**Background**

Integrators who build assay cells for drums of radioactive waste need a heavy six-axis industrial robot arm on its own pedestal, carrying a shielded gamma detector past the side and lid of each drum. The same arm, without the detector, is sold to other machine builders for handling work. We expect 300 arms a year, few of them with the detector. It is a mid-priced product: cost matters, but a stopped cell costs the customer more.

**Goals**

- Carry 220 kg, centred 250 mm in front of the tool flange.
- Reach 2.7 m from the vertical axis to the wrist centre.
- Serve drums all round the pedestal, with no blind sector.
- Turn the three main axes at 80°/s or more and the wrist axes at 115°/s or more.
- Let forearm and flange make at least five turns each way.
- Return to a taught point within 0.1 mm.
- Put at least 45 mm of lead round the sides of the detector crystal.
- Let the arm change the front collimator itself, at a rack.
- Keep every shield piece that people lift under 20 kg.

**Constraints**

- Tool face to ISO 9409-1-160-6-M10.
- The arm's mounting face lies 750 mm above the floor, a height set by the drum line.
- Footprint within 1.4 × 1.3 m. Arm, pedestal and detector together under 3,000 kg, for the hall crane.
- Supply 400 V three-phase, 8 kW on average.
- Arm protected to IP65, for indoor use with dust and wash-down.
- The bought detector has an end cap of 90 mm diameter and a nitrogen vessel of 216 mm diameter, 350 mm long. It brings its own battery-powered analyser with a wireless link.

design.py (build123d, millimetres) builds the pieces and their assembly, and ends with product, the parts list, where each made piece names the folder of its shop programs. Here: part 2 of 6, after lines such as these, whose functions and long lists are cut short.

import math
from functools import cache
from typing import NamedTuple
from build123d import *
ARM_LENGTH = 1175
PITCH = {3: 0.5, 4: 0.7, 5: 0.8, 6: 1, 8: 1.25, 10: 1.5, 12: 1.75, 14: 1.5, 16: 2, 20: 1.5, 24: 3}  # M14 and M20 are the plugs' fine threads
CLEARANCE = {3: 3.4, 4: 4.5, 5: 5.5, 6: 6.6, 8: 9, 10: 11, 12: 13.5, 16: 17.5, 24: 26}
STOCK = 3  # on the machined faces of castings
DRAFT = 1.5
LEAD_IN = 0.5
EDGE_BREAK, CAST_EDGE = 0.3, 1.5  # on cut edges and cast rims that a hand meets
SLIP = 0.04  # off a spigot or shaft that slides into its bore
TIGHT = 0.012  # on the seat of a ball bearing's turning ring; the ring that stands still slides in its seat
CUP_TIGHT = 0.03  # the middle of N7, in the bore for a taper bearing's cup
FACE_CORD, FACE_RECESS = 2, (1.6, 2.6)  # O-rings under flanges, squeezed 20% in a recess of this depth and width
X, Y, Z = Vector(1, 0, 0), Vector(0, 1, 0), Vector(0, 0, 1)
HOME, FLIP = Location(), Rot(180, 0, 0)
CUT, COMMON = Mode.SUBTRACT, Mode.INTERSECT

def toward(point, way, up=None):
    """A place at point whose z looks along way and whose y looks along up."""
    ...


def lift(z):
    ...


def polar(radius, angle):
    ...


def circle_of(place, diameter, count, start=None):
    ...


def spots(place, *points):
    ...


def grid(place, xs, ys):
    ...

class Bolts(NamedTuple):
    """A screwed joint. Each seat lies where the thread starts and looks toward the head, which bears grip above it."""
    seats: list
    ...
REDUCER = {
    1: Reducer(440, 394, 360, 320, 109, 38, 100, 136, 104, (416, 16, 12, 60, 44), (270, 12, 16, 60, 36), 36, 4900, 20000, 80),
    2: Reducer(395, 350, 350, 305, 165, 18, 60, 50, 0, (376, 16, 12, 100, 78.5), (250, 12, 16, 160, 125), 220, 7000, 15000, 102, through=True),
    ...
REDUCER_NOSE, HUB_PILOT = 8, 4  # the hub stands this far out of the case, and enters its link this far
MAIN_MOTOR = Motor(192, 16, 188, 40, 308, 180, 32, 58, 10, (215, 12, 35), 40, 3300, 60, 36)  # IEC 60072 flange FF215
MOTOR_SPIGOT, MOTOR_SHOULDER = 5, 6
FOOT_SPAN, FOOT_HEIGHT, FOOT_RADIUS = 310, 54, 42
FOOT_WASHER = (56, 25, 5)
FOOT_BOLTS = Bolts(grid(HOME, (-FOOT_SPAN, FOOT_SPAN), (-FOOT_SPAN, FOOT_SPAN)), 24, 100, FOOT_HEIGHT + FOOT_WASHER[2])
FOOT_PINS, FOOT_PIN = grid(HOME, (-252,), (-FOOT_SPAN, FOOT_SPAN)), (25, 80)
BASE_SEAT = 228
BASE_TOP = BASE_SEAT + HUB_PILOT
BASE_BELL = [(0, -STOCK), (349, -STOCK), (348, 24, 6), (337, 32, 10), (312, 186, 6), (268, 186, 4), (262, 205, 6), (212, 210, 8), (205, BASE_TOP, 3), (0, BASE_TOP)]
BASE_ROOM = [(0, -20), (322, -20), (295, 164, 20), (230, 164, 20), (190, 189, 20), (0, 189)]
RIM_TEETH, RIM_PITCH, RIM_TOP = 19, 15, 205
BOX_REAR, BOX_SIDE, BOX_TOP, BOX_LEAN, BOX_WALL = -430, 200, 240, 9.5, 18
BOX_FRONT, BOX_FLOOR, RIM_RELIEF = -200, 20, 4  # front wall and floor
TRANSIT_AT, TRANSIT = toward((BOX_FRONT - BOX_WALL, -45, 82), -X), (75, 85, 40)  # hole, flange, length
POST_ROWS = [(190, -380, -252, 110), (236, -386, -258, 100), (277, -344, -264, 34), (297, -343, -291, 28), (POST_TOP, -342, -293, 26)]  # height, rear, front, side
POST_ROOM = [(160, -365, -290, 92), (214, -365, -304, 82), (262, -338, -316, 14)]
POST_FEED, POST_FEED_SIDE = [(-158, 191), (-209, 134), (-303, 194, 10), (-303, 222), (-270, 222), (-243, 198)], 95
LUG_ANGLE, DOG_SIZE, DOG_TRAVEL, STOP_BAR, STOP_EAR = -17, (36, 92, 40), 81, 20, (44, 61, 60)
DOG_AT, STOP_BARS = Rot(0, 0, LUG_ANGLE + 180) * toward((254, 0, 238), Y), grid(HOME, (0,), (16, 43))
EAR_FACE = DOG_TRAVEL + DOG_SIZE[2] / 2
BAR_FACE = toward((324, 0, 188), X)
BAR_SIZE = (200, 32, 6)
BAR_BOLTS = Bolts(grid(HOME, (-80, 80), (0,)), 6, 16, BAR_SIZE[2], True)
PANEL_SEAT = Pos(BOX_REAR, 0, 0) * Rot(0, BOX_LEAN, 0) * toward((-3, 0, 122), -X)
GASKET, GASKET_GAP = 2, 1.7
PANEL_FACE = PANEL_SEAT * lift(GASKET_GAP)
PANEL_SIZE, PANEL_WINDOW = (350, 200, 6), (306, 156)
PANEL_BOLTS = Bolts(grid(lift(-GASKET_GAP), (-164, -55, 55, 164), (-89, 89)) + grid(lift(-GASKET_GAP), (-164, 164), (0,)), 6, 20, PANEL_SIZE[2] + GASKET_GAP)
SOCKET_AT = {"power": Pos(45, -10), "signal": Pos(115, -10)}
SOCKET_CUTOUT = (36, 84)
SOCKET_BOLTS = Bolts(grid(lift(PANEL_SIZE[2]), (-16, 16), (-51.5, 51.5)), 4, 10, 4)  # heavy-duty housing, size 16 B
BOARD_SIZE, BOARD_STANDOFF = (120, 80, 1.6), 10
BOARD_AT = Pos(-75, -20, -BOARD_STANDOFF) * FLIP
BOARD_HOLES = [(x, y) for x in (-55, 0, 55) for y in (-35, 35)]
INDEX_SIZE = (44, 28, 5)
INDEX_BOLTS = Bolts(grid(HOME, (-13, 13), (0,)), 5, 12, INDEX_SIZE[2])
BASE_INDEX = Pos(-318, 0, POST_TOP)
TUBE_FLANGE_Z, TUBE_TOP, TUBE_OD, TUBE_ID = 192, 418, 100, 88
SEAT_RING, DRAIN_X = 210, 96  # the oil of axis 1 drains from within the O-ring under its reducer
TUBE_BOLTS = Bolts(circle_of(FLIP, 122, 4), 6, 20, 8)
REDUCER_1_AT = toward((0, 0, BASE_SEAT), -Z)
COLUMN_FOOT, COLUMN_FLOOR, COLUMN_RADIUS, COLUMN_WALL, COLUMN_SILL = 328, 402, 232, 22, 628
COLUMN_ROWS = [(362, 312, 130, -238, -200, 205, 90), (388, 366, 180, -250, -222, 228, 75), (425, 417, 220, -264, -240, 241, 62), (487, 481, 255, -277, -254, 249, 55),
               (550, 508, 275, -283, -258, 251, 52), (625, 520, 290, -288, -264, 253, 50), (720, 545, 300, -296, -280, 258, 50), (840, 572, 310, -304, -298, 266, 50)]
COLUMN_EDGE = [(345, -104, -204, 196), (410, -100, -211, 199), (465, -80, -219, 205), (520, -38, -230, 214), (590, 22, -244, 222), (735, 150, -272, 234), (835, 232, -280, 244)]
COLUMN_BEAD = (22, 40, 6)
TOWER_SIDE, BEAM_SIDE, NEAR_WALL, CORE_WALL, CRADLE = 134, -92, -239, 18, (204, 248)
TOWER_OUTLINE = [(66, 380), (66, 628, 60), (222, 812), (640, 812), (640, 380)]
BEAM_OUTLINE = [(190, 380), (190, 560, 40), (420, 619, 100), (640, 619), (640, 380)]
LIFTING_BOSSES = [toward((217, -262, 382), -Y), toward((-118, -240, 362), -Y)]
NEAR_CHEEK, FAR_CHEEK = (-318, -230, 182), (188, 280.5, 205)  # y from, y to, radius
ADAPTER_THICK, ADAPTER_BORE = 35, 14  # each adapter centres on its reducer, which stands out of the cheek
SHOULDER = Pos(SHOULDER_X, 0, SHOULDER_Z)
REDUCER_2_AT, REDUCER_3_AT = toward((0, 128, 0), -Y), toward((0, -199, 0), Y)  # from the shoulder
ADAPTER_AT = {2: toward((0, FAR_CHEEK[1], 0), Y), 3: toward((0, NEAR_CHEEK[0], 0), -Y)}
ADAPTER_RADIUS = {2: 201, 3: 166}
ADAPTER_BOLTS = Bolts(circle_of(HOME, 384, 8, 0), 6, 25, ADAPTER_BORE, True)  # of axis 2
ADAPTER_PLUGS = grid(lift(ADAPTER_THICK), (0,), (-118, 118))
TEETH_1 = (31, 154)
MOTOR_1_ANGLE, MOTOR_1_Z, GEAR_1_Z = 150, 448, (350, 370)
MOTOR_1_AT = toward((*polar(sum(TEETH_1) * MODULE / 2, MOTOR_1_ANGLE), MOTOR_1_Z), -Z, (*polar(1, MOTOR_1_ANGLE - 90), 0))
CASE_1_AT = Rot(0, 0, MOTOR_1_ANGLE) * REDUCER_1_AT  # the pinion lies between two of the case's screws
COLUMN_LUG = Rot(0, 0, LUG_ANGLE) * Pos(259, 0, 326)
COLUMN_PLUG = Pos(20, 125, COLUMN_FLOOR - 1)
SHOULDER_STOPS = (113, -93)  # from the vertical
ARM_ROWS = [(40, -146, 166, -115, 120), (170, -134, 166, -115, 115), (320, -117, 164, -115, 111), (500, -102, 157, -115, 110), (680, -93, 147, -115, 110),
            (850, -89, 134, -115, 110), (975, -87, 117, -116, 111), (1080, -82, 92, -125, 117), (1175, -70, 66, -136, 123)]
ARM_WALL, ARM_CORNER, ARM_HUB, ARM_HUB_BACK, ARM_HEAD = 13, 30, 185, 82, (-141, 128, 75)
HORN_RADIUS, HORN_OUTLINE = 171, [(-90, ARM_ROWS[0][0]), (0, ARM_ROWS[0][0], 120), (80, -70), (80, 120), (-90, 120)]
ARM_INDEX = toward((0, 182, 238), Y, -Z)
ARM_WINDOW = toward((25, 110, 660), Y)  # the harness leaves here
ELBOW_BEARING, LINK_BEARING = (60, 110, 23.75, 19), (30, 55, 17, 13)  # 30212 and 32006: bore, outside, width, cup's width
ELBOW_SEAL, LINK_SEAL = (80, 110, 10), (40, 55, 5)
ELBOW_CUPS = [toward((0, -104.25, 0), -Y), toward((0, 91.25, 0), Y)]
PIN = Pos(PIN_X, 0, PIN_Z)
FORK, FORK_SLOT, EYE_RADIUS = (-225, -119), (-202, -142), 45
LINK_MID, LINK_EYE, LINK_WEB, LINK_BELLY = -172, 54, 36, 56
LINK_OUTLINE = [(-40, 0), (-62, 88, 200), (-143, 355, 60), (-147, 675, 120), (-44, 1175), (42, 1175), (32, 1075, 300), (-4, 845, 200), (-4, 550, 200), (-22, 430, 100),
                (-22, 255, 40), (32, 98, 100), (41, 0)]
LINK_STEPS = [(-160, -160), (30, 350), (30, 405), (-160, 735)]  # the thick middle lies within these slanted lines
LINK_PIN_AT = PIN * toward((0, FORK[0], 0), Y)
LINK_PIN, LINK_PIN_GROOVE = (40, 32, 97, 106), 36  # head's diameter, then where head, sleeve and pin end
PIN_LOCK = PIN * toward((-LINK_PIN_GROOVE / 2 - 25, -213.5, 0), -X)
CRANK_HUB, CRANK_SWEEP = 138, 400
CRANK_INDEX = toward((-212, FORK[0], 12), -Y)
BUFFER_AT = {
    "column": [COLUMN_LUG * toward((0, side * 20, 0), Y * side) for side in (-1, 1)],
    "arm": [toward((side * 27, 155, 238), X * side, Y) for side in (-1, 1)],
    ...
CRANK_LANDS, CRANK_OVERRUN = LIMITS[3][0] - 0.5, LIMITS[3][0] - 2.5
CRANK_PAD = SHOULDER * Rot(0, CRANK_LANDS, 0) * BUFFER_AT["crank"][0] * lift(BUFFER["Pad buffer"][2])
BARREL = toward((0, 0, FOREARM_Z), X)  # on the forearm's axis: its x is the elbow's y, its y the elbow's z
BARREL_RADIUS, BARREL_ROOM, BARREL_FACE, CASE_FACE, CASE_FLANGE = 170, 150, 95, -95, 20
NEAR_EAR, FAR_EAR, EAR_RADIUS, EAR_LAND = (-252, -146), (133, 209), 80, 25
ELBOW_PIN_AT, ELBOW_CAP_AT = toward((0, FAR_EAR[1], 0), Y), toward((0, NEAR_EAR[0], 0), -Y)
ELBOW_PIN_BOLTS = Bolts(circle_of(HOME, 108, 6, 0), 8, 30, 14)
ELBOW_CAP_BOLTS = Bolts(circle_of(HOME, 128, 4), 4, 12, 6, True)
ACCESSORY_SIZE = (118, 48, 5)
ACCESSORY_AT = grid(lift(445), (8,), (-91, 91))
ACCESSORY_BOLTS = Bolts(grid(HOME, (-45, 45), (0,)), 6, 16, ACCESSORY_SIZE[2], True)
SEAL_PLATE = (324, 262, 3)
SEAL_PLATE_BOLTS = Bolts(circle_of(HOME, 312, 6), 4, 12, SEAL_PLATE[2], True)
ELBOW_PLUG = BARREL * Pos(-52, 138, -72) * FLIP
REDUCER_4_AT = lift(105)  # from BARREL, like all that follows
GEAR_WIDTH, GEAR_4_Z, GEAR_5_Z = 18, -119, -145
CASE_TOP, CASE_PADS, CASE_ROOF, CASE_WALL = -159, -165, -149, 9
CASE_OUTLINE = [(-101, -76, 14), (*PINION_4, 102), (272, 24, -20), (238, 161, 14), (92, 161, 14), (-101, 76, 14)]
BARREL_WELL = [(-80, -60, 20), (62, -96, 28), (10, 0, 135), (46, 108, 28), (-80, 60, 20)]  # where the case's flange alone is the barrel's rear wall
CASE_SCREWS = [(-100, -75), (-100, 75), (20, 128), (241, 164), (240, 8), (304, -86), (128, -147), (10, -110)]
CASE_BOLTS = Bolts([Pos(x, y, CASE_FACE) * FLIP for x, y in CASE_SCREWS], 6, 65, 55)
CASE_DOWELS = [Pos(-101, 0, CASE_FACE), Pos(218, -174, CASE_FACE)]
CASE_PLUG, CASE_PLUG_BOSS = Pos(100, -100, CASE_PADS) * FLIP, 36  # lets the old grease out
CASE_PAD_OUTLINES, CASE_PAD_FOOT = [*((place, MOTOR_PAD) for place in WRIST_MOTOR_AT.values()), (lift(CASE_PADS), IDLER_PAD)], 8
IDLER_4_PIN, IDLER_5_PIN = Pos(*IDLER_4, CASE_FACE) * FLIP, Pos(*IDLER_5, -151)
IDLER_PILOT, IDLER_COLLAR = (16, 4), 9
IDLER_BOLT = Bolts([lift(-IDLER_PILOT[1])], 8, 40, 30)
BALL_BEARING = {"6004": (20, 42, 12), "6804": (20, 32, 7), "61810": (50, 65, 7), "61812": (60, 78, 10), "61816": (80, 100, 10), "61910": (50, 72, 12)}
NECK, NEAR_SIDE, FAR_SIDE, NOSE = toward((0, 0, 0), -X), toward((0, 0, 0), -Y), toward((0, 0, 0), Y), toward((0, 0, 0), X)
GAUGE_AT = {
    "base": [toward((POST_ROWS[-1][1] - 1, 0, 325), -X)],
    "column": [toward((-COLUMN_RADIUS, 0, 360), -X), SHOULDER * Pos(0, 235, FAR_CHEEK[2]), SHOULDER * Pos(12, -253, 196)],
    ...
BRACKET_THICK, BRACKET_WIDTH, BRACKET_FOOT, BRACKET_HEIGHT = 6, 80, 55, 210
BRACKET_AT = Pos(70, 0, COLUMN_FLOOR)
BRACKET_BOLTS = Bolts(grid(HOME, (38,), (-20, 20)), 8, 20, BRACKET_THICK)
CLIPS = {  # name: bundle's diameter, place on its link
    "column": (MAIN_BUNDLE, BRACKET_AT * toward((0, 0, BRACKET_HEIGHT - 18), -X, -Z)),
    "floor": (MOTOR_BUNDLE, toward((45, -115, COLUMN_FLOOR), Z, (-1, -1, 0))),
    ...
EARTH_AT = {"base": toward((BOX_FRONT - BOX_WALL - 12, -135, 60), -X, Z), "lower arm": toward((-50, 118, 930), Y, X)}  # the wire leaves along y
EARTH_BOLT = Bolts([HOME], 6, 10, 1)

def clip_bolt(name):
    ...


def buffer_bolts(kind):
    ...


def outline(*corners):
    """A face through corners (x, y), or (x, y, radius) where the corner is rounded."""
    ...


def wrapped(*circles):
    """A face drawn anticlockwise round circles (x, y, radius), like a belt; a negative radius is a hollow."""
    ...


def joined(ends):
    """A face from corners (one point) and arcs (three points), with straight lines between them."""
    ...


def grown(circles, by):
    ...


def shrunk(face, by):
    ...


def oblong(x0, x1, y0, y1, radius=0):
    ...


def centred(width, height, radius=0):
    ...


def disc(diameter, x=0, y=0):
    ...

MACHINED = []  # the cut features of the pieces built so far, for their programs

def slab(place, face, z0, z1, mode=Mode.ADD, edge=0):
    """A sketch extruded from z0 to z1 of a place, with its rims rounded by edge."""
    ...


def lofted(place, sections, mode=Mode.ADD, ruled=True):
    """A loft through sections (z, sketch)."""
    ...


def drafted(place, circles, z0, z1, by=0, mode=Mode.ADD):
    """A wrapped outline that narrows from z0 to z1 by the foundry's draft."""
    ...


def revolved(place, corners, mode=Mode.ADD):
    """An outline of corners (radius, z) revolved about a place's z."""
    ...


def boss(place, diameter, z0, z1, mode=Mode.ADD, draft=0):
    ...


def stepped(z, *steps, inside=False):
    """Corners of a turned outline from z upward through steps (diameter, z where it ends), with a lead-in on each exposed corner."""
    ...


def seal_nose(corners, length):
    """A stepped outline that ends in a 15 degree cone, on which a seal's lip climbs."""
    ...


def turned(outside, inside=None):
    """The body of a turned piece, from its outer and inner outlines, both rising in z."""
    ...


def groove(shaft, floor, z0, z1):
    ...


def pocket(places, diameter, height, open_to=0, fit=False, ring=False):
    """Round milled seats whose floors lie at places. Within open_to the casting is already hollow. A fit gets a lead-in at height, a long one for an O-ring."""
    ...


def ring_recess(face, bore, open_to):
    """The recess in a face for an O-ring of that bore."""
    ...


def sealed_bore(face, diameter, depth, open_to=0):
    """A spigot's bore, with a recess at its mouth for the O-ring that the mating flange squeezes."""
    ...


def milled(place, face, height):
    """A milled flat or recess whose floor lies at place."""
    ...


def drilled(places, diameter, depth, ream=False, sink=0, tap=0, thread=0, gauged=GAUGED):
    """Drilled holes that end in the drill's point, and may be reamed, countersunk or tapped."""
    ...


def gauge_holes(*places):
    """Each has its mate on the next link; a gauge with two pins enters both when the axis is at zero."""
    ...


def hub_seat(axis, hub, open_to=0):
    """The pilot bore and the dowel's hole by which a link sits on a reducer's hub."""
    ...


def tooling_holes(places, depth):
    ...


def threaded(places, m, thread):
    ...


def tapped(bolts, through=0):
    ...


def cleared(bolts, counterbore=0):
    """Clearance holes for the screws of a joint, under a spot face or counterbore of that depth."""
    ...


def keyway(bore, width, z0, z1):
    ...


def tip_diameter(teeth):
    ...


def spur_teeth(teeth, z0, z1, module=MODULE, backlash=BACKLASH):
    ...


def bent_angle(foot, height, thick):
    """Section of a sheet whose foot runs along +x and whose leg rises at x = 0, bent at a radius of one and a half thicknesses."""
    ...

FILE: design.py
# ================================================================ base
BASE_DRAINS = [Pos(*polar(245, angle), 207) for angle in range(-126, 127, 36)]  # into the bell


def box_blend(radius, side):
    """The hollow between the box's side and the bell, where the bell has this radius."""
    x, y = polar(radius - 1, 124)
    return outline((-radius + 12, side * (BOX_SIDE - 2)), (10 - math.sqrt(radius**2 - BOX_SIDE**2), side * (BOX_SIDE + 12), 70), (x, side * y), (x, side * (BOX_SIDE - 2)))


def base_casting():
    with BuildPart() as bell_room:
        revolved(HOME, BASE_ROOM)
        slab(HOME, oblong(BOX_REAR, BOX_FRONT, -BOX_SIDE, BOX_SIDE, 30), -30, BASE_TOP, CUT)
    with BuildPart() as base:
        revolved(HOME, BASE_BELL)
        for side in (-1, 1):
            front = [(FOOT_SPAN, side * FOOT_SPAN, FOOT_RADIUS), (190, side * 250, 30), (250, side * 190, 30)]
            rear = [(-FOOT_SPAN, side * FOOT_SPAN, FOOT_RADIUS), (-260, side * 190, 30), (-130, side * 280, 30), (-245, side * FOOT_SPAN, FOOT_RADIUS)]
            for foot in (front, rear):
                drafted(HOME, foot[::side], -STOCK, FOOT_HEIGHT + 2)
            lofted(HOME, [(z, box_blend(radius, side)) for z, radius in ((40, 335), (184, 312))])
        lean = math.tan(math.radians(BOX_LEAN))
        lofted(HOME, [(z, oblong(BOX_REAR + z * lean, front, -side, side, 12)) for z, front, side in ((-STOCK, -200, BOX_SIDE + 6), (BOX_TOP, -300, BOX_SIDE))])
        lofted(HOME, [(180, oblong(-330, -205, -BOX_SIDE + 3, BOX_SIDE - 3, 12)), (BOX_TOP - 2, oblong(-325, -290, -BOX_SIDE + 6, BOX_SIDE - 6, 12))])
        slab(HOME, oblong(-300, -215, 1 - BOX_SIDE, BOX_SIDE - 1), 100, 183)  # closes the box's sides against the bell
        lofted(HOME, [(z, oblong(rear, front, -side, side, 8)) for z, rear, front, side in POST_ROWS])
        for k in range(RIM_TEETH):  # the rim's teeth take the blocks with which a user may narrow axis 1
            lofted(Rot(0, 0, (k - RIM_TEETH // 2) * RIM_PITCH), [(178, oblong(250, 310, -24, 24, 4)), (RIM_TOP - 1, oblong(252, 307, -22, 22, 4))])
        slab(BAR_FACE, centred(BAR_SIZE[0], BAR_SIZE[1] + 4, 3), -60, 0)
        wide, high, thick = STOP_EAR
        for side in (-1, 1):
            slab(DOG_AT, oblong(-wide / 2, wide / 2, -60, high, 4), *sorted((side * EAR_FACE, side * (EAR_FACE + thick))))
        slab(DOG_AT, oblong(-wide / 2 - 1, wide, -4, 2 * high, 3), -EAR_FACE, EAR_FACE, CUT)
        slab(PANEL_SEAT, centred(PANEL_SIZE[0] + 4, PANEL_SIZE[1] + 4, 10), -8, STOCK)
        add(bell_room.part, mode=CUT)
        for relief in (oblong(-125, 155, -400, 400), oblong(-450, 400, -155, 155)):  # the base stands on its feet alone
            slab(HOME, relief, -10, RIM_RELIEF, CUT)
        lofted(HOME, [(z, oblong(BOX_REAR + BOX_WALL + z * lean, front, BOX_WALL - BOX_SIDE, BOX_SIDE - BOX_WALL, 15))
                      for z, front in ((BOX_FLOOR, BOX_FRONT - BOX_WALL), (160, BOX_FRONT - BOX_WALL), (BOX_TOP - BOX_WALL, -314))], CUT)
        lofted(HOME, [(z, oblong(rear, front, -side, side, 8)) for z, rear, front, side in POST_ROOM], CUT)
        sideways(outline(*POST_FEED), -POST_FEED_SIDE, POST_FEED_SIDE)
        slab(PANEL_SEAT, centred(*PANEL_WINDOW, 15), -BOX_WALL - 9, 5, CUT)
        boss(TRANSIT_AT, TRANSIT[0], -BOX_WALL - 5, 5, CUT)
        slab(BAR_FACE, centred(36, 36, 10), DRAIN_X - 18 - BAR_FACE.position.X, -10)  # rib round the drain
        boss(EARTH_AT["base"], 30, -20, 0, draft=5)
        boss(HOME, TUBE_OD - 2 * STOCK, 150, 250, CUT)
    return base.part


def make_base():
    with BuildPart() as base:
        add(base_casting())
        milled(FLIP, oblong(BOX_REAR - 12, 365, -365, 365), STOCK)
        milled(PANEL_SEAT, centred(PANEL_SIZE[0] + 20, PANEL_SIZE[1] + 20), STOCK)
        MACHINED[-1]["kind"] = "slope"
        hub_seat(1, REDUCER_1_AT, TUBE_OD - 10)
        ring_recess(lift(BASE_SEAT), SEAT_RING, TUBE_OD - 10)
        pocket(lift(TUBE_FLANGE_Z - 4), TUBE_OD, BASE_SEAT - FACE_RECESS[0] - TUBE_FLANGE_Z + 4, TUBE_OD - 2 * STOCK, fit=True)
        pocket(lift(TUBE_FLANGE_Z) * FLIP, 144, STOCK + 1, TUBE_OD - 10)
        ring_recess(lift(TUBE_FLANGE_Z) * FLIP, TUBE_OD, TUBE_OD - 10)
        pocket([seat * lift(FOOT_HEIGHT) for seat in FOOT_BOLTS.seats], FOOT_WASHER[0] + 4, STOCK)
        drilled([seat * lift(FOOT_HEIGHT) for seat in FOOT_BOLTS.seats], CLEARANCE[24], FOOT_HEIGHT + 1)
        drilled([pin * lift(FOOT_HEIGHT + 2) for pin in FOOT_PINS], FOOT_PIN[0], FOOT_HEIGHT + 5, ream=True)
        cleared(REDUCER[1].hub_bolts.at(REDUCER_1_AT), STOCK + 1)
        for bolts in (TUBE_BOLTS.at(lift(TUBE_FLANGE_Z)), BAR_BOLTS.at(BAR_FACE), PANEL_BOLTS.at(PANEL_FACE), INDEX_BOLTS.at(BASE_INDEX), EARTH_BOLT.at(EARTH_AT["base"])):
            tapped(bolts)
        drilled([BAR_FACE], 20 - PITCH[20], BAR_FACE.position.X - DRAIN_X + 4, tap=20, thread=17)
        drilled([Pos(DRAIN_X, 0, BASE_SEAT)], 10, BASE_SEAT - BAR_FACE.position.Z)
        for side, depth in ((HOME, STOP_EAR[2] + 26), (Rot(0, 180, 0), STOP_EAR[2])):
            drilled([DOG_AT * side * bar * lift(EAR_FACE + depth) for bar in STOP_BARS], STOP_BAR - SLIP, depth + 2, ream=True, gauged=depth - STOP_EAR[2] / 2)
        gauge_holes(*GAUGE_AT["base"])
        tooling_holes(BASE_DRAINS, 50)
    return base.part


def make_stop_dog():
    wide, high, thick = DOG_SIZE
    with BuildPart() as dog:
        extrude(oblong(-wide / 2, wide / 2, 0, high), thick / 2, both=True)
        drilled([bar * lift(thick / 2) for bar in STOP_BARS], STOP_BAR + 0.25, thick + 1, sink=STOP_BAR + 1.25)
    return dog.part


def make_stop_bar():
    half = EAR_FACE + STOP_EAR[2] - 1
    with BuildPart() as bar:
        turned(stepped(-half, (STOP_BAR, half)))
    return bar.part


def make_connector_gasket():
    with BuildPart() as gasket:
        with BuildSketch():
            add(centred(*PANEL_SIZE[:2], 8))
            add(centred(*PANEL_WINDOW, 15), mode=CUT)
            with Locations(*[seat * lift(GASKET_GAP) for seat in PANEL_BOLTS.seats]):
                Circle(CLEARANCE[PANEL_BOLTS.m] / 2, mode=CUT)
        extrude(amount=GASKET)
    return gasket.part


def screwed_plate(size, bolts, radius=2):
    extrude(centred(size[0], size[1], radius), size[2], dir=Z)
    cleared(bolts)


def make_base_pad():
    with BuildPart() as bar:
        screwed_plate(BAR_SIZE, BAR_BOLTS)
        drilled([lift(BAR_SIZE[2])], 27, BAR_SIZE[2] + 1)
    return bar.part


def make_index_plate():
    with BuildPart() as index:
        screwed_plate(INDEX_SIZE, INDEX_BOLTS)
        slab(HOME, outline((-5, 15), (0, 8), (5, 15)), 0, INDEX_SIZE[2], CUT)  # the index notch
    return index.part


def make_connector_plate():
    thick = PANEL_SIZE[2]
    with BuildPart() as plate:
        screwed_plate(PANEL_SIZE, PANEL_BOLTS, 8)
        chamfer(plate.faces().sort_by(Axis.Z)[-1].outer_wire().edges(), EDGE_BREAK)
        for place in SOCKET_AT.values():
            slab(place, centred(*SOCKET_CUTOUT, 2), 0, thick, CUT)
            tapped(SOCKET_BOLTS.at(place), thick)
        threaded(spots(BOARD_AT * lift(-BOARD_STANDOFF), *BOARD_HOLES), 3, thick + 1)
    return plate.part


def make_cable_tube():
    length = TUBE_TOP - TUBE_FLANGE_Z
    with BuildPart() as tube:
        mouths = [(TUBE_ID / 2 + 3, -TUBE_BOLTS.grip), (TUBE_ID / 2, -4), (TUBE_ID / 2, length - 4), (TUBE_ID / 2 + 1.5, length)]
        turned(seal_nose(stepped(-TUBE_BOLTS.grip, (138, 0), (TUBE_OD - SLIP, length)), 10), mouths)
        cleared(TUBE_BOLTS)
    return tube.part


def make_encoder_board():
    with BuildPart() as board:
        with BuildSketch():
            Rectangle(*BOARD_SIZE[:2])
            with Locations(*BOARD_HOLES):
                Circle(1.6, mode=CUT)
        extrude(amount=BOARD_SIZE[2])
    return board.part


# ================================================================ column
COLUMN_DRAINS = grid(lift(COLUMN_FLOOR), (255, 305), (-170, -130))


def sideways(face, y0, y1, mode=Mode.ADD, edge=0):
    """A sketch in x and z, extruded from y0 to y1."""
    slab(NEAR_SIDE, face, -y1, -y0, mode, edge)


def column_section(front, bulge_x, bulge_y, near, far, corner, wall=0):
    return grown([(0, 0, COLUMN_RADIUS - 3), (bulge_x, bulge_y + 150, 150), (front - corner, near + corner, corner), (front - corner, far - corner, corner)], -wall)


def column_cores():
    """What stays hollow between the walls: the open tub, the tower and the beam."""
    far = SHOULDER * FAR_SIDE
    with BuildPart() as tower:
        sideways(shrunk(outline(*TOWER_OUTLINE), CORE_WALL), TOWER_SIDE + CORE_WALL, 400)
        boss(far, 2 * CRADLE[1] + 4, 0, 400, CUT)
    with BuildPart() as cores:
        slab(HOME, outline((-300, -400), (120, -400), (120, -280), (200, NEAR_WALL, 60), (478, NEAR_WALL, 12), (478, 400), (-300, 400)), 380, 900)
        slab(CRANK_PAD, oblong(-100, 100, -40, 16), 0, 40, CUT)
        sideways(outline(*TOWER_OUTLINE), TOWER_SIDE, 400, CUT)
        sideways(outline(*BEAM_OUTLINE), BEAM_SIDE, 400, CUT)
        sideways(shrunk(outline(*BEAM_OUTLINE), CORE_WALL), BEAM_SIDE + CORE_WALL, TOWER_SIDE)
        add(tower.part)
        slab(NOSE, oblong(-20, 80, 380, 490, 35), 180, 215)  # windows for the cores, through which water drains as well
        sideways(oblong(235, 315, 380, 490, 35), TOWER_SIDE - 5, TOWER_SIDE + CORE_WALL + 5)
        sideways(disc(60, 135, 560), TOWER_SIDE - 5, TOWER_SIDE + CORE_WALL + 5)
    return cores.part


def column_tub():
    """The wall that rises from the turntable, leans forward under the shoulder and carries both cheeks."""
    with BuildPart() as room:
        rows = [(z + 12 * (z < 500) + 5 * (z > 800), column_section(*row, COLUMN_WALL)) for z, *row in COLUMN_ROWS[2:]]
        lofted(HOME, [(COLUMN_FLOOR, column_section(*COLUMN_ROWS[1][1:], COLUMN_WALL - 4)), *rows], ruled=False)
        add(column_cores(), mode=COMMON)
    with BuildPart() as tub:
        lofted(HOME, [(z, column_section(*row)) for z, *row in COLUMN_ROWS], ruled=False)
        add(room.part, mode=CUT)
        sideways(outline((-300, COLUMN_EDGE[0][0]), *[(x, z) for z, x, *_ in COLUMN_EDGE], (COLUMN_EDGE[-1][1], 900), (-300, 900)), -400, 400, CUT)
        mouth = [(NEAR_CHEEK[1] - 1, 900), (NEAR_CHEEK[1] - 1, 715, 30), (-160, COLUMN_SILL, 70), (40, COLUMN_SILL - 4, 80), (TOWER_SIDE, 654, 24), (TOWER_SIDE, 900)]
        slab(NOSE, outline(*mouth), 430, 700, CUT)
    return tub.part


@cache
def column_casting():
    near, far = SHOULDER * NEAR_SIDE, SHOULDER * FAR_SIDE
    with BuildPart() as column:
        add(column_tub())
        for side in (0, 1):
            lofted(HOME, [(z, Pos(x, ys[side]) * centred(*COLUMN_BEAD)) for z, x, *ys in COLUMN_EDGE])
            slab(CLIPS[("near", "far")[side]][1], oblong(-25, 9, -13, 13, 5), -16, 0)
        swept = joined([(Vector(),), [Vector(*polar(CRANK_SWEEP, angle)) for angle in (180, 230, 268.2)], (Vector(50, -338),), (Vector(50, -300),)])
        slab(near, swept, -FORK[0] - 22, 3 - FORK[0], CUT)  # room for the crank
        sideways(oblong(-150, 0, 425, 560), LINK_MID - LINK_BELLY / 2 - 3, LINK_MID, CUT)  # and for the link
        boss(SHOULDER * Rot(0, CRANK_OVERRUN, 0) * PIN * FAR_SIDE, 2 * EYE_RADIUS + 2, FORK_SLOT[0] - 2, FORK_SLOT[1] + 2, CUT)  # and for its eye
        revolved(HOME, [(0, COLUMN_FOOT - STOCK), (COLUMN_RADIUS, COLUMN_FOOT - STOCK), (COLUMN_RADIUS, 368, 12), (175, COLUMN_FLOOR, 60), (0, COLUMN_FLOOR)])
        outer, inner, radius = NEAR_CHEEK
        bore = REDUCER[3].spigot / 2 - STOCK
        revolved(near, [(bore, -inner), (radius, -inner, 5), (radius, -outer - 6, 10), (169, -outer - 2), (168, -outer + STOCK), (bore, -outer + STOCK)])
        boss(near, 2 * bore, 200, 340, CUT)
        inner, outer, radius = FAR_CHEEK
        bore = REDUCER[2].spigot / 2 - STOCK
        for angle in SHOULDER_STOPS:  # the lugs that stop axis 2
            way = math.copysign(1, angle)
            slab(SHOULDER * Rot(0, angle, 0) * NEAR_SIDE, outline((0, 192), (way * 62, 184), (way * 34, 272, 5), (0, 272, 5)), -248, 2 - TOWER_SIDE, edge=2)
        ends = (88 - SHOULDER_STOPS[0], -100, -268 - SHOULDER_STOPS[1])
        slab(near, joined([(Vector(),), [Vector(*polar(CRADLE[1], angle)) for angle in ends]]), -244, -TOWER_SIDE - 1)  # the cradle, from lug to lug
        boss(far, 2 * CRADLE[0], 0, inner + 4, CUT)
        revolved(far, [(bore, inner - STOCK), (198, inner - STOCK), (199, inner + 2), (radius, inner + 2), (radius, outer - 2), (202, outer - 2), (201, outer + STOCK), (bore, outer + STOCK)])
        boss(far, 2 * bore, 150, 340, CUT)
        slab(near, outline((-15, 170), (110, 130), (110, 160, 6), (40, 178, 10), (32, 196, 4), (-5, 196, 4)), 238, 268, edge=3)  # the index lug of axis 3
        boss(SHOULDER * REDUCER_3_AT * lift(-REDUCER[3].far), REDUCER[3].flange + 6, STOCK, 120, CUT)
        slab(Pos(250, 0, 367) * Rot(0, 16, 0) * NOSE, outline((-170, 0), (-262, 0, 10), (-284, 75, 60), (-302, 315), (-280, 315), (-252, 75), (-205, 22)), -11, 11, edge=4)  # rib
        for place in LIFTING_BOSSES:
            lofted(place, [(-75, centred(70, 38, 6)), (0, centred(46, 38, 6))])
        lofted(HOME, [(385, oblong(100, 140, 215, 232, 5)), (530, oblong(65, 175, 228, 292, 8)), (562, oblong(65, 175, 228, 292, 8))])  # pad for a dress pack
        lofted(HOME, [(470, oblong(100, 140, 195, 245, 8)), (540, oblong(88, 152, 195, 270, 8))], CUT)
        slab(toward((150, -264, 565), (-0.2, -1, -0.07)), centred(105, 48, 6), -8, 6)  # pad for the foundry's mark
        sideways(oblong(125, 166, COLUMN_FLOOR + 8, 452, 12), -300, -205, CUT)  # drain window
        slab(COLUMN_LUG, oblong(-24, 24, -20, 20, 3), -24, 40)
        slab(MOTOR_1_AT, centred(MAIN_MOTOR.flange + 4, MAIN_MOTOR.flange + 4, 22), -STOCK, 30)
        revolved(MOTOR_1_AT, [(0, 25), (92, 25), (84, 60, 30), (58, 104, 10), (50, 116), (0, 116)])
        well = MOTOR_1_Z - GEAR_1_Z[0] + 5
        revolved(MOTOR_1_AT, [(0, -10), (72, -10), (70, 32, 20), (39, 72, 20), (36, well, 3), (0, well)], CUT)
        revolved(HOME, [(0, 300), (165, 300), (165, 346), (191, 346, 6), (191, GEAR_1_Z[1] + 6, 10), (53, GEAR_1_Z[1] + 6), (53, 460), (0, 460)], CUT)
    return column.part


def through_cheek():
    """The screws of reducer 3's case, which pass the near cheek and bite in the motor's adapter; from the adapter."""
    circle, count, *screw = REDUCER[3].case_screws
    return Bolts(circle_of(FLIP, circle, count), *screw)


def make_column():
    near, far = SHOULDER * ADAPTER_AT[3], SHOULDER * ADAPTER_AT[2]
    with BuildPart() as column:
        add(column_casting())
        pocket(lift(COLUMN_FOOT) * FLIP, 2 * COLUMN_RADIUS + 4, STOCK, 324)
        pocket(lift(COLUMN_FOOT + 11) * FLIP, REDUCER[1].spigot, 11, 324, fit=True, ring=True)
        pocket(lift(COLUMN_FLOOR - 13), 120, 13, 104, fit=True)
        milled(MOTOR_1_AT * FLIP, centred(MAIN_MOTOR.flange + 24, MAIN_MOTOR.flange + 24), STOCK)
        sealed_bore(MOTOR_1_AT * FLIP, MAIN_MOTOR.spigot, MOTOR_SPIGOT + 1, 140)
        for axis, face, (y0, y1, _) in ((3, near, NEAR_CHEEK), (2, far, FAR_CHEEK)):
            unit = REDUCER[axis]
            seat = SHOULDER * {2: REDUCER_2_AT, 3: REDUCER_3_AT}[axis] * lift(-unit.far)
            wall = (seat.position - face.position).length
            pocket(face, 2 * ADAPTER_RADIUS[axis] + 5 + 3 * (axis == 3), STOCK, unit.spigot - 2 * STOCK)
            pocket(face * lift(y0 - y1 - STOCK - 1), unit.spigot, y1 - y0 + STOCK + 1, unit.spigot - 2 * STOCK, fit=True)
            MACHINED.append({"kind": "back face", "places": [face], "d": unit.flange + 6, "depth": wall, "bore": unit.spigot})
            boss(seat, unit.flange + 6, 0, 8, CUT)
        drilled([near * seat * FLIP for seat in through_cheek().seats], CLEARANCE[12], CHEEK_WALL[3] + 1)
        cleared(REDUCER[2].case_bolts.at(SHOULDER * REDUCER_2_AT), CHEEK_WALL[2] - REDUCER[2].case_bolts.grip)
        tapped(ADAPTER_BOLTS.at(far))
        for bolts in (REDUCER[1].case_bolts.at(CASE_1_AT), MAIN_MOTOR.bolts.at(MOTOR_1_AT * FLIP), *map(clip_bolt, ("floor", "near", "far")),
                      *map(buffer_bolts("Stop buffer").at, BUFFER_AT["column"])):
            tapped(bolts)
        tapped(BRACKET_BOLTS.at(BRACKET_AT), 26)
        pocket(COLUMN_PLUG, 30, 2)
        threaded([COLUMN_PLUG], 20, 28)
        threaded(LIFTING_BOSSES, 16, 26)
        tooling_holes(COLUMN_DRAINS, 44)
        gauge_holes(*GAUGE_AT["column"])
    return column.part

def adapter_casting(axis):
    radius, bore, roof = ADAPTER_RADIUS[axis], REDUCER[axis].spigot / 2 - STOCK, ADAPTER_BORE + 2
    rim = [(radius, ADAPTER_BOLTS.grip), (184, ADAPTER_BOLTS.grip), (183, 29, 3)] if axis == 2 else [(radius - 1, 29, 3)]
    with BuildPart() as adapter:
        revolved(HOME, [(34, roof), (bore, roof, 1.5), (bore, -STOCK), (radius, -STOCK), *rim, (144, 29), (141, 33, 2), (36, 33)])
        half = MAIN_MOTOR.flange / 2 - 12
        drafted(HOME, [(half, -half, 16), (half, half, 16), (-half, half, 16), (-half, -half, 16)], 25, ADAPTER_THICK + STOCK)
        drafted(HOME, [(0, plug.position.Y, 19) for plug in ADAPTER_PLUGS], 25, ADAPTER_THICK + STOCK)
        boss(HOME, 68, 4, 50, CUT, draft=-4)
    return adapter.part


def motor_adapter(axis):
    spigot = REDUCER[axis].spigot
    with BuildPart() as adapter:
        add(adapter_casting(axis))
        pocket(FLIP, 2 * ADAPTER_RADIUS[axis] + 4, STOCK, spigot - 10)
        pocket(lift(ADAPTER_BORE) * FLIP, spigot, ADAPTER_BORE, spigot - 2 * STOCK, fit=True, ring=True)
        pocket(lift(ADAPTER_THICK), 286, STOCK, MAIN_MOTOR.spigot - 20)
        sealed_bore(lift(ADAPTER_THICK), MAIN_MOTOR.spigot, MOTOR_SPIGOT + 1, 68)
        if axis == 2:
            cleared(ADAPTER_BOLTS)
        else:
            tapped(through_cheek())
        tapped(MAIN_MOTOR.bolts.at(lift(ADAPTER_THICK)), 19)
        threaded(ADAPTER_PLUGS, 20, 22)
    return adapter.part


def register(place, diameter, around, height):
    """A spigot left standing on place by milling away what lies round it."""
    MACHINED.append({"kind": "spigot", "places": [place], "d": diameter, "around": around, "height": height})
    radius = diameter / 2
    revolved(place, [(radius, 0), (around / 2, 0), (around / 2, height), (radius - LEAD_IN, height), (radius, height - LEAD_IN)], CUT)


def make_axis_2_motor_adapter():
    return motor_adapter(2)


def make_axis_3_motor_adapter():
    return motor_adapter(3)


PINION_1_LENGTH, WRIST_PINION_LENGTH = MOTOR_1_Z - MOTOR_SHOULDER - GEAR_1_Z[0] + 1, 59
PINION_RECESS = 20


def motor_pinion(motor, teeth, length, width, hub):
    """Keyed on the motor's shaft, and drawn against its shoulder by a screw that lies in a recess."""
    with BuildPart() as pinion:
        turned(stepped(0, (hub, length - width), (tip_diameter(teeth), length)), stepped(0, (motor.shaft, length - PINION_RECESS), (motor.shaft + 10, length), inside=True))
        keyway(motor.shaft, motor.key, 0, length - PINION_RECESS)
        spur_teeth(teeth, length - width, length)
    return pinion.part


def make_axis_1_pinion():
    return motor_pinion(MAIN_MOTOR, TEETH_1[0], PINION_1_LENGTH, 23, 52)


def end_screw(motor):
    """Draws a pinion on the motor's shaft, through a thick washer."""
    return Bolts([lift(motor.reach)], *{32: (12, 50, 29), 20: (8, 20, 10)}[motor.shaft])


def pinion_washer(motor, length):
    """Its outer face, under the screw's head, is z = 0."""
    bolt = end_screw(motor)
    floor = MOTOR_SHOULDER + length - PINION_RECESS - motor.reach - bolt.grip
    with BuildPart() as washer:
        turned(stepped(floor, (motor.shaft + 8, 0)), [(CLEARANCE[bolt.m] / 2, z) for z in (floor, 0)])
    return washer.part


def make_axis_1_pinion_washer():
    return pinion_washer(MAIN_MOTOR, PINION_1_LENGTH)


def make_harness_bracket():
    with BuildPart() as bracket:
        slab(NEAR_SIDE, bent_angle(BRACKET_FOOT, BRACKET_HEIGHT, BRACKET_THICK), -BRACKET_WIDTH / 2, BRACKET_WIDTH / 2)
        cleared(BRACKET_BOLTS)
        tapped(clip_bolt("column").at(BRACKET_AT.inverse()), BRACKET_THICK)
    return bracket.part


# ================================================================ lower arm, crank and link
ARM_TOOLING = [toward((10, 114, 1020), Y), toward((10, -120, 1020), -Y)]
ARM_CLAMP_BOSS = CLIPS["arm"][1] * Pos(-10, 0)


def lower_arm_casting():
    hub_face = REDUCER_2_AT.position.Y
    with BuildPart() as arm:
        slab(NOSE, outline(*HORN_OUTLINE), -ARM_HUB, ARM_HUB)
        boss(FAR_SIDE, 2 * HORN_RADIUS, -hub_face, hub_face, COMMON)
        lofted(HOME, [(z, oblong(*row, ARM_CORNER)) for z, *row in ARM_ROWS], ruled=False)
        revolved(FAR_SIDE, [(0, 70), (ARM_HUB - 12, 70, 10), (ARM_HUB, 100, 30), (ARM_HUB, hub_face + HUB_PILOT, 3), (0, hub_face + HUB_PILOT)])
        room = [(min(max(z, 70), 1125), oblong(x0 + ARM_WALL, x1 - ARM_WALL, y0 + ARM_WALL + max(380 - z, 0) * 0.17, min(y1, 110) - ARM_WALL - 3 - max(320 - z, 0) * 0.1, ARM_CORNER - 8))
                for z, x0, x1, y0, y1 in ARM_ROWS]
        lofted(HOME, room, CUT, ruled=False)
        near, far, radius = ARM_HEAD
        boss(lift(ARM_LENGTH) * FAR_SIDE, 2 * radius, near - STOCK, far + STOCK)
        revolved(FAR_SIDE, [(0, ARM_HUB_BACK), (142, ARM_HUB_BACK, 8), (147, -76, 25), (250, -103, 300), (365, -117), (365, -140), (0, -140)], CUT)  # scoop round the hub
        boss(lift(ARM_LENGTH) * FAR_SIDE, 94, -200, 200, CUT)
        panel = [(-25, 470, 20), (92, 375, 20), (92, 640, 20), (52, 1000, 26), (-5, 1000, 26)]
        lofted(NEAR_SIDE, [(-125, grown(panel, 16)), (-106, grown(panel, 0))], CUT)
        slab(NEAR_SIDE, oblong(-27, 27, CRADLE[0], 272, 4), -ARM_INDEX.position.Y, -100)  # carries the buffers of axis 2
        slab(BUFFER_AT["arm pad"][0] * NEAR_SIDE, outline((-52, 0), (-52, -12, 4), (20, -42, 10), (52, -12, 4), (52, 0)), -32, 13, edge=2)
        slab(CLIPS["hub"][1], oblong(-30, 10, -12, 12, 5), CLIPS["hub"][1].position.Y - ARM_HUB_BACK - 1, 0)
        boss(EARTH_AT["lower arm"], 26, -20, 0, draft=5)
        boss(ARM_CLAMP_BOSS, 54, -34, 0, draft=5)
        revolved(ARM_CLAMP_BOSS, [(0, -45), (23, -45), (14, -18, 6), (0, -18)], CUT)  # cored from within
        slab(ARM_WINDOW, centred(64, 190, 30), -30, 10, CUT)
    return arm.part


def make_lower_arm():
    head = lift(ARM_LENGTH)
    with BuildPart() as arm:
        add(lower_arm_casting())
        hub_seat(2, REDUCER_2_AT)
        tapped(REDUCER[2].hub_bolts.at(REDUCER_2_AT), REDUCER_2_AT.position.Y - ARM_HUB_BACK)
        drilled(REDUCER[2].hub_bolts.at(REDUCER_2_AT).seats, CLEARANCE[16], 7)  # the threads start below the joint face, which stays flat
        for cup, face in zip(ELBOW_CUPS, ARM_HEAD):
            depth = abs(face - cup.position.Y)
            pocket(head * cup * lift(depth), 2 * ARM_HEAD[2] + 4, STOCK, 90)
            pocket(head * cup, ELBOW_BEARING[1] - CUP_TIGHT, depth, 94, fit=True)
        for bolts in (*map(buffer_bolts("Stop buffer").at, BUFFER_AT["arm"]), buffer_bolts("Pad buffer").at(*BUFFER_AT["arm pad"]), clip_bolt("hub"), clip_bolt("arm"),
                      EARTH_BOLT.at(EARTH_AT["lower arm"]), INDEX_BOLTS.at(ARM_INDEX)):
            tapped(bolts)
        gauge_holes(*GAUGE_AT["lower arm"])
        tooling_holes(ARM_TOOLING, 30)
    return arm.part


def fork_bores():
    """The bore through both ears of a fork, and the thread of the screw that locks the pin."""
    drilled([LINK_PIN_AT * FLIP], LINK_PIN[0], FORK[1] - FORK[0] + 2, ream=True, sink=LINK_PIN[0] + 2 * LEAD_IN)
    threaded([PIN_LOCK * lift(12)], 8, 39)


def crank_casting():
    hub_face, hub_back = REDUCER_3_AT.position.Y - HUB_PILOT, REDUCER_3_AT.position.Y + REDUCER[3].hub_bolts.grip + STOCK
    with BuildPart() as crank:
        arm = [(-60, -118), (-150, -92, 60), (-328, -92, 30), (-394, -45, 30), (-394, 28, 14), (-285, 28, 100), (-215, 58, 100), (-150, 112, 40), (-60, 118)]
        sideways(outline(*arm), *FORK, edge=4)
        slot = [(-420, -130), (-305, -130), (-292, -58, 20), (-232, -24, 40), (-127, 93, 30), (-100, 93), (-50, 120), (-50, 150), (-420, 150)]  # open to the hub, which the link's buffer meets
        sideways(outline(*slot), hub_face, FORK_SLOT[1], CUT)
        revolved(FAR_SIDE, [(0, hub_back), (116, hub_back, 3), (119, -132, 10), (150, FORK[1] + 2), (0, FORK[1] + 2)], CUT)
        revolved(FAR_SIDE, [(0, -240), (REDUCER[3].front / 2 + 6, -240), (REDUCER[3].front / 2 + 5, hub_face, 4), (0, hub_face)], CUT)  # room for the reducer's nose
        sideways(oblong(-112, 0, -CRANK_HUB, CRANK_HUB), -240, hub_face, CUT)
        revolved(FAR_SIDE, [(0, hub_face), (CRANK_HUB, hub_face), (CRANK_HUB, hub_back, 4), (0, hub_back)])
        sideways(outline((-262, -72, 6), (-168, -72, 10), (-168, 28, 6)), -200, -100, CUT)  # cored from behind
        revolved(FAR_SIDE, [(0, hub_back - 22), (65, hub_back - 22, 10), (80, hub_back + 6), (0, hub_back + 6)], CUT)
    return crank.part


def make_crank():
    with BuildPart() as crank:
        add(crank_casting())
        hub_seat(3, REDUCER_3_AT)
        cleared(REDUCER[3].hub_bolts.at(REDUCER_3_AT), STOCK + 1)
        fork_bores()
        tapped(buffer_bolts("Pad buffer").at(*BUFFER_AT["crank"]))
        tapped(INDEX_BOLTS.at(CRANK_INDEX))
        gauge_holes(*GAUGE_AT["crank"])
    return crank.part


LINK_AT = NEAR_SIDE * lift(-LINK_MID)  # the link is drawn flat, about its middle plane
LINK_TOOLING = spots(lift(LINK_WEB / 2), (-10, 70), (-6, 1105))


def link_casting():
    lean = math.tan(math.radians(2 * DRAFT))
    edge = outline(*LINK_OUTLINE).outer_wire()
    with BuildPart() as link:
        half = LINK_BELLY / 2
        narrow = Face(edge.offset_2d(-half * lean, kind=Kind.INTERSECTION))
        lofted(HOME, [(-half, narrow), (0, Face(edge)), (half, narrow)])
        for (x0, y0), (x1, y1) in (LINK_STEPS[:2], LINK_STEPS[2:]):  # the ends are thinner, beyond two slanted ramps
            for side in (-1, 1):
                ramp = [(0, side * (half + 1)), (-28, side * LINK_WEB / 2), (-900, side * LINK_WEB / 2), (-900, side * (half + 1))]
                slab(toward((x0, y0, 0), (x1 - x0, y1 - y0, 0)), outline(*ramp), -900 if y0 > 0 else -100, 900 if y0 > 0 else 520, CUT)
        for y in (0, ARM_LENGTH):
            top = LINK_EYE / 2 + STOCK
            revolved(Pos(0, y), [(0, -top), (EYE_RADIUS - 1, -top), (EYE_RADIUS + 1, 0), (EYE_RADIUS - 1, top), (0, top)])
    return link.part


def make_link():
    with BuildPart() as link:
        add(link_casting())
        for y in (0, ARM_LENGTH):
            for side in (HOME, FLIP):
                pocket(Pos(0, y) * side * lift(LINK_EYE / 2), 2 * EYE_RADIUS + 6, STOCK)
                pocket(Pos(0, y) * side * lift(4), LINK_BEARING[1] - CUP_TIGHT, LINK_EYE / 2 - 4, fit=True)
            pocket(Pos(0, y, -5), 49, 9)
        pad = LINK_AT.inverse() * BUFFER_AT["link"][0]
        tapped(buffer_bolts("Link buffer").at(pad))
        tooling_holes(LINK_TOOLING, LINK_WEB + 1)
    return link.part


def make_link_pin():
    head, shoulder, nut, end = LINK_PIN
    with BuildPart() as pin:
        turned(stepped(0, (head - SLIP / 2, shoulder), (LINK_BEARING[0], nut - 4), (25, end)))
        groove(head, LINK_PIN_GROOVE, 7, 16)
        groove(25, 22.6, nut - 4, nut - 1)
    return pin.part


def make_link_sleeve():
    length = LINK_PIN[2] - LINK_PIN[1] - 2 * (LINK_BEARING[2] + 4)
    with BuildPart() as spacer:
        turned(stepped(0, (LINK_PIN[0] - SLIP / 2, length)), stepped(0, (LINK_BEARING[0] + SLIP, length), inside=True))
    return spacer.part


# ================================================================ elbow
BRACKET_HOLES = [toward((x, side * 115.5, z), Y * side) for z in (434, 406) for side in (-1, 1) for x in (-24, 8, 40)]  # for the user's brackets
ELBOW_CONES = [cup * lift(ELBOW_BEARING[2]) for cup in ELBOW_CUPS]
ELBOW_SLEEVE = ELBOW_CONES[0].position.Y - NEAR_EAR[0] + 2


def elbow_lever():
    """The forked lever that the link pulls on; it thins to a web as it rises to the barrel."""
    with BuildPart() as lever:
        edge = [(-40, -62), (-105, -38, 120), (-200, -34, 250), (-368, -84, 40), (-412, -10, 40), (-295, 74, 400), (-200, 155, 600), (-112, 243, 200), (-62, 292), (-40, 292)]
        sideways(outline(*edge), *FORK, edge=4)
        slab(NOSE, outline((FORK[1] + 1, 72), (-180, 150, 120), (-203, 225, 100), (-190, 300), (-100, 300), (-100, 72)), -450, 0, CUT)
        slab(HOME, outline((-240, FORK[1] + 1), (-110, NEAR_EAR[1] - 1, 60), (0, NEAR_EAR[1] - 1), (0, -100), (-240, -100)), -100, 200, CUT)
        sideways(outline((-450, 100), (-300, 100), (-288, 8, 25), (-120, -52), (-120, -120), (-450, -120)), *FORK_SLOT, CUT)
        sideways(outline((-350, -120), (-262, -1, 45), (-120, -51), (-120, -120)), FORK_SLOT[1] - 1, -100, CUT)
        sideways(outline((-245, 34, 14), (-90, -12, 20), (-90, 30, 30), (-68, 62, 20), (-68, 200, 12), (-245, 75, 14)), -203, -100, CUT)  # cored from behind
    return lever.part


def elbow_housing_casting():
    floor = CASE_FACE + CASE_FLANGE
    with BuildPart() as housing:
        revolved(BARREL, [(0, -80), (120, -80), (122, -74), (BARREL_RADIUS, -74, 12), (BARREL_RADIUS, 72, 3), (163, 76), (162, BARREL_FACE + STOCK), (0, BARREL_FACE + STOCK)])
        slab(BARREL, grown(CASE_OUTLINE, 3), CASE_FACE - STOCK, floor, edge=CAST_EDGE)
        yoke = [(FORK[0], 0), (NEAR_EAR[1], 0), (NEAR_EAR[1], 100, 14), (FAR_EAR[0], 100, 14), (FAR_EAR[0], 0), (FAR_EAR[1] - 9, 0), (FAR_EAR[1] - 9, 170, 100), (140, 330),
                (-90, 388), (FORK[0], 305, 75)]
        slab(NOSE, outline(*yoke), -62, 56)
        add(elbow_lever())
        slab(BARREL, (grown(CASE_OUTLINE, 2) & disc(2 * BARREL_RADIUS - 8)).face(), floor - 1, floor + 10)  # flange and barrel are one wall
        outer, inner = NEAR_EAR
        revolved(FAR_SIDE, [(0, outer - STOCK), (72, outer - STOCK), (73, outer + 8), (EAR_RADIUS, outer + 9, 4), (EAR_RADIUS + 2, inner), (0, inner)])
        inner, outer = FAR_EAR
        revolved(FAR_SIDE, [(0, inner), (EAR_RADIUS, inner), (EAR_RADIUS, outer - 3, 6), (69, outer - 2), (68, outer + STOCK), (0, outer + STOCK)])
        for corners in ([(-105, 92, 6), (38, 92, 8), (38, 168, 8)], [(-100, 122, 4), (38, 192, 8), (38, 250, 8), (-30, 250, 30)]):  # pockets either side of a slanted rib
            sideways(outline(*corners), -230, -209, CUT)
        # Cored from the front. The near ear takes the link's pull, and keeps a thick root
        for corners in ([(-194, 92, 12), (-142, 142, 26), (-174, 200, 100), (-174, 300, 8), (-196, 290, 8)],
                        [(184, 84, 8), (147, 84, 8), (139, 114, 20), (100, 114, 10), (168, 196, 6), (184, 160, 20)]):
            slab(NOSE, outline(*corners), -46, 60, CUT)
        for place in ACCESSORY_AT:
            length, width, _ = ACCESSORY_SIZE
            lofted(place, [(-85, centred(length + 4, width + 1, 4)), (0, centred(length, width, 3))])
        boss(CLIPS["elbow"][1] * Pos(-10, 0), 52, -25, 0, draft=5)
        flange, spigot = REDUCER[4].flange / 2 + 1 - STOCK, REDUCER[4].spigot / 2 - STOCK
        revolved(BARREL, [(0, 110), (flange, 110), (flange, 70), (spigot, 70), (spigot, 37), (BARREL_ROOM, 37, 8), (BARREL_ROOM, -56, 10), (44, -56), (44, -110), (0, -110)], CUT)
        slab(BARREL, wrapped(*BARREL_WELL), floor, -40, CUT, edge=6)  # cored down to the flange
        boss(BARREL * IDLER_4_PIN * FLIP, 30, CASE_FLANGE - 2, CASE_FLANGE + 8, draft=10)  # backs the thread of the idler's screw
        boss(FAR_SIDE, ELBOW_SEAL[0] - 2 * STOCK, -300, 300, CUT)
        for y0, y1 in (NEAR_EAR, FAR_EAR):  # the pin bears at both ends of each ear
            revolved(FAR_SIDE, [(0, y0 + EAR_LAND), (58, y0 + EAR_LAND, 10), (58, y1 - EAR_LAND, 10), (0, y1 - EAR_LAND)], CUT)
        for place in ACCESSORY_AT:
            lofted(place * Pos(-12, -math.copysign(3, place.position.Y)), [(-100, centred(80, 24, 10)), (-24, centred(74, 16, 7))], CUT)  # cored from within
    return housing.part


def idler_seat(place):
    """The bore that centres an idler's pin, and the thread for the screw through it."""
    diameter, depth = IDLER_PILOT
    pocket(place * lift(-depth), diameter, depth, fit=True)
    tapped(IDLER_BOLT.at(place), IDLER_BOLT.length - IDLER_BOLT.grip)


def make_elbow_housing():
    unit, seat = REDUCER[4], REDUCER_4_AT.position.Z - REDUCER[4].far
    with BuildPart() as housing:
        add(elbow_housing_casting())
        pocket(BARREL * lift(BARREL_FACE), 330, STOCK, unit.flange - 8)
        pocket(BARREL * lift(seat), unit.flange + 2, BARREL_FACE - seat, unit.spigot - 2 * STOCK)
        pocket(BARREL * lift(35), unit.spigot, seat - 35, unit.spigot - 2 * STOCK, fit=True, ring=True)
        milled(BARREL * lift(CASE_FACE) * FLIP, FLIP * grown(CASE_OUTLINE, 15), STOCK)
        pocket(BARREL * lift(CASE_FACE + 10) * FLIP, BALL_BEARING["61816"][1] - TIGHT, 10, 88, fit=True)
        pocket(BARREL * lift(CASE_FACE + 21) * FLIP, 94, 11, 88)
        for face, (y0, y1) in ((ELBOW_CAP_AT, NEAR_EAR), (ELBOW_PIN_AT, FAR_EAR)):
            pocket(face, 148 if y0 < 0 else 142, STOCK, 70)
            pocket(face * lift(y0 - y1 - 1), ELBOW_SEAL[0], y1 - y0 + 1, ELBOW_SEAL[0] - 2 * STOCK, fit=True)
            MACHINED[-1]["honed"] = True  # both ears together, on one mandrel
        fork_bores()
        pocket(ELBOW_PLUG, 30, 3)
        threaded([ELBOW_PLUG], 20, 18)
        idler_seat(BARREL * IDLER_4_PIN)
        drilled([BARREL * dowel * FLIP for dowel in CASE_DOWELS], 8, 12, ream=True)
        for bolts in (unit.case_bolts.at(BARREL * REDUCER_4_AT), SEAL_PLATE_BOLTS.at(BARREL * lift(BARREL_FACE)), CASE_BOLTS.at(BARREL), ELBOW_PIN_BOLTS.at(ELBOW_PIN_AT),
                      ELBOW_CAP_BOLTS.at(ELBOW_CAP_AT), *map(ACCESSORY_BOLTS.at, ACCESSORY_AT), clip_bolt("elbow")):
            tapped(bolts)
        threaded(BRACKET_HOLES, 6, 12)
        gauge_holes(*GAUGE_AT["elbow"])
    return housing.part


def make_elbow_pin():
    shoulder = ELBOW_CONES[1].position.Y - FAR_EAR[1]
    nut, bore = NEAR_EAR[0] - 2 - FAR_EAR[1], ELBOW_BEARING[0]
    with BuildPart() as pin:
        turned(stepped(nut - 15, (bore - SLIP / 2, shoulder), (ELBOW_SEAL[0] - SLIP / 2, 0), (128, ELBOW_PIN_BOLTS.grip)))  # the cones slide, for the nut to preload them
        groove(bore, 57, nut + 1, nut + 6)
        cleared(ELBOW_PIN_BOLTS)
    return pin.part


def make_elbow_sleeve():
    with BuildPart() as spacer:
        turned(stepped(0, (ELBOW_SEAL[0] - SLIP / 2, ELBOW_SLEEVE)), stepped(0, (ELBOW_BEARING[0] + SLIP, ELBOW_SLEEVE), inside=True))
    return spacer.part


def make_elbow_cap():
    rim = ELBOW_CAP_BOLTS.grip
    with BuildPart() as cap:
        turned([*stepped(0, (142, rim)), (58, rim), (48, 31)], [*stepped(0, (86, 22), inside=True)[:-2], (43, 22), (0, 22), (0, 31)])
        cleared(ELBOW_CAP_BOLTS)
    return cap.part


def make_accessory_plate():
    with BuildPart() as plate:
        screwed_plate(ACCESSORY_SIZE, ACCESSORY_BOLTS, 3)
    return plate.part


def make_seal_plate():
    """Keeps dirt off the screws and the lip seal of reducer 4."""
    with BuildPart() as plate:
        with BuildSketch():
            Circle(SEAL_PLATE[0] / 2)
            Circle(SEAL_PLATE[1] / 2, mode=CUT)
        extrude(amount=SEAL_PLATE[2])
        chamfer(plate.faces().sort_by(Axis.Z)[-1].edges(), EDGE_BREAK)
        cleared(SEAL_PLATE_BOLTS)
    return plate.part


def gear_case_casting():
    rim = CASE_FACE + STOCK
    with BuildPart() as case:
        drafted(HOME, CASE_OUTLINE, rim, CASE_TOP, 2)
        fillet(case.faces().sort_by(Axis.Z)[0].edges(), CAST_EDGE)
        for place, circles in CASE_PAD_OUTLINES:
            drafted(place, circles, CASE_PAD_FOOT, -STOCK)
        boss(CASE_PLUG, CASE_PLUG_BOSS, -CASE_PAD_FOOT, STOCK, draft=DRAFT)
        drafted(HOME, CASE_OUTLINE, rim + 1, CASE_ROOF, -CASE_WALL, CUT)
        for place in spots(HOME, *CASE_SCREWS) + [dowel * lift(-CASE_FACE) for dowel in CASE_DOWELS]:
            boss(place, 18, CASE_ROOF - 2, rim)
        boss(HOME, 82, CASE_ROOF - 2, GEAR_5_Z - 2, draft=10)
        boss(HOME, 44, CASE_PADS - 10, rim, CUT, draft=-2)
    return case.part
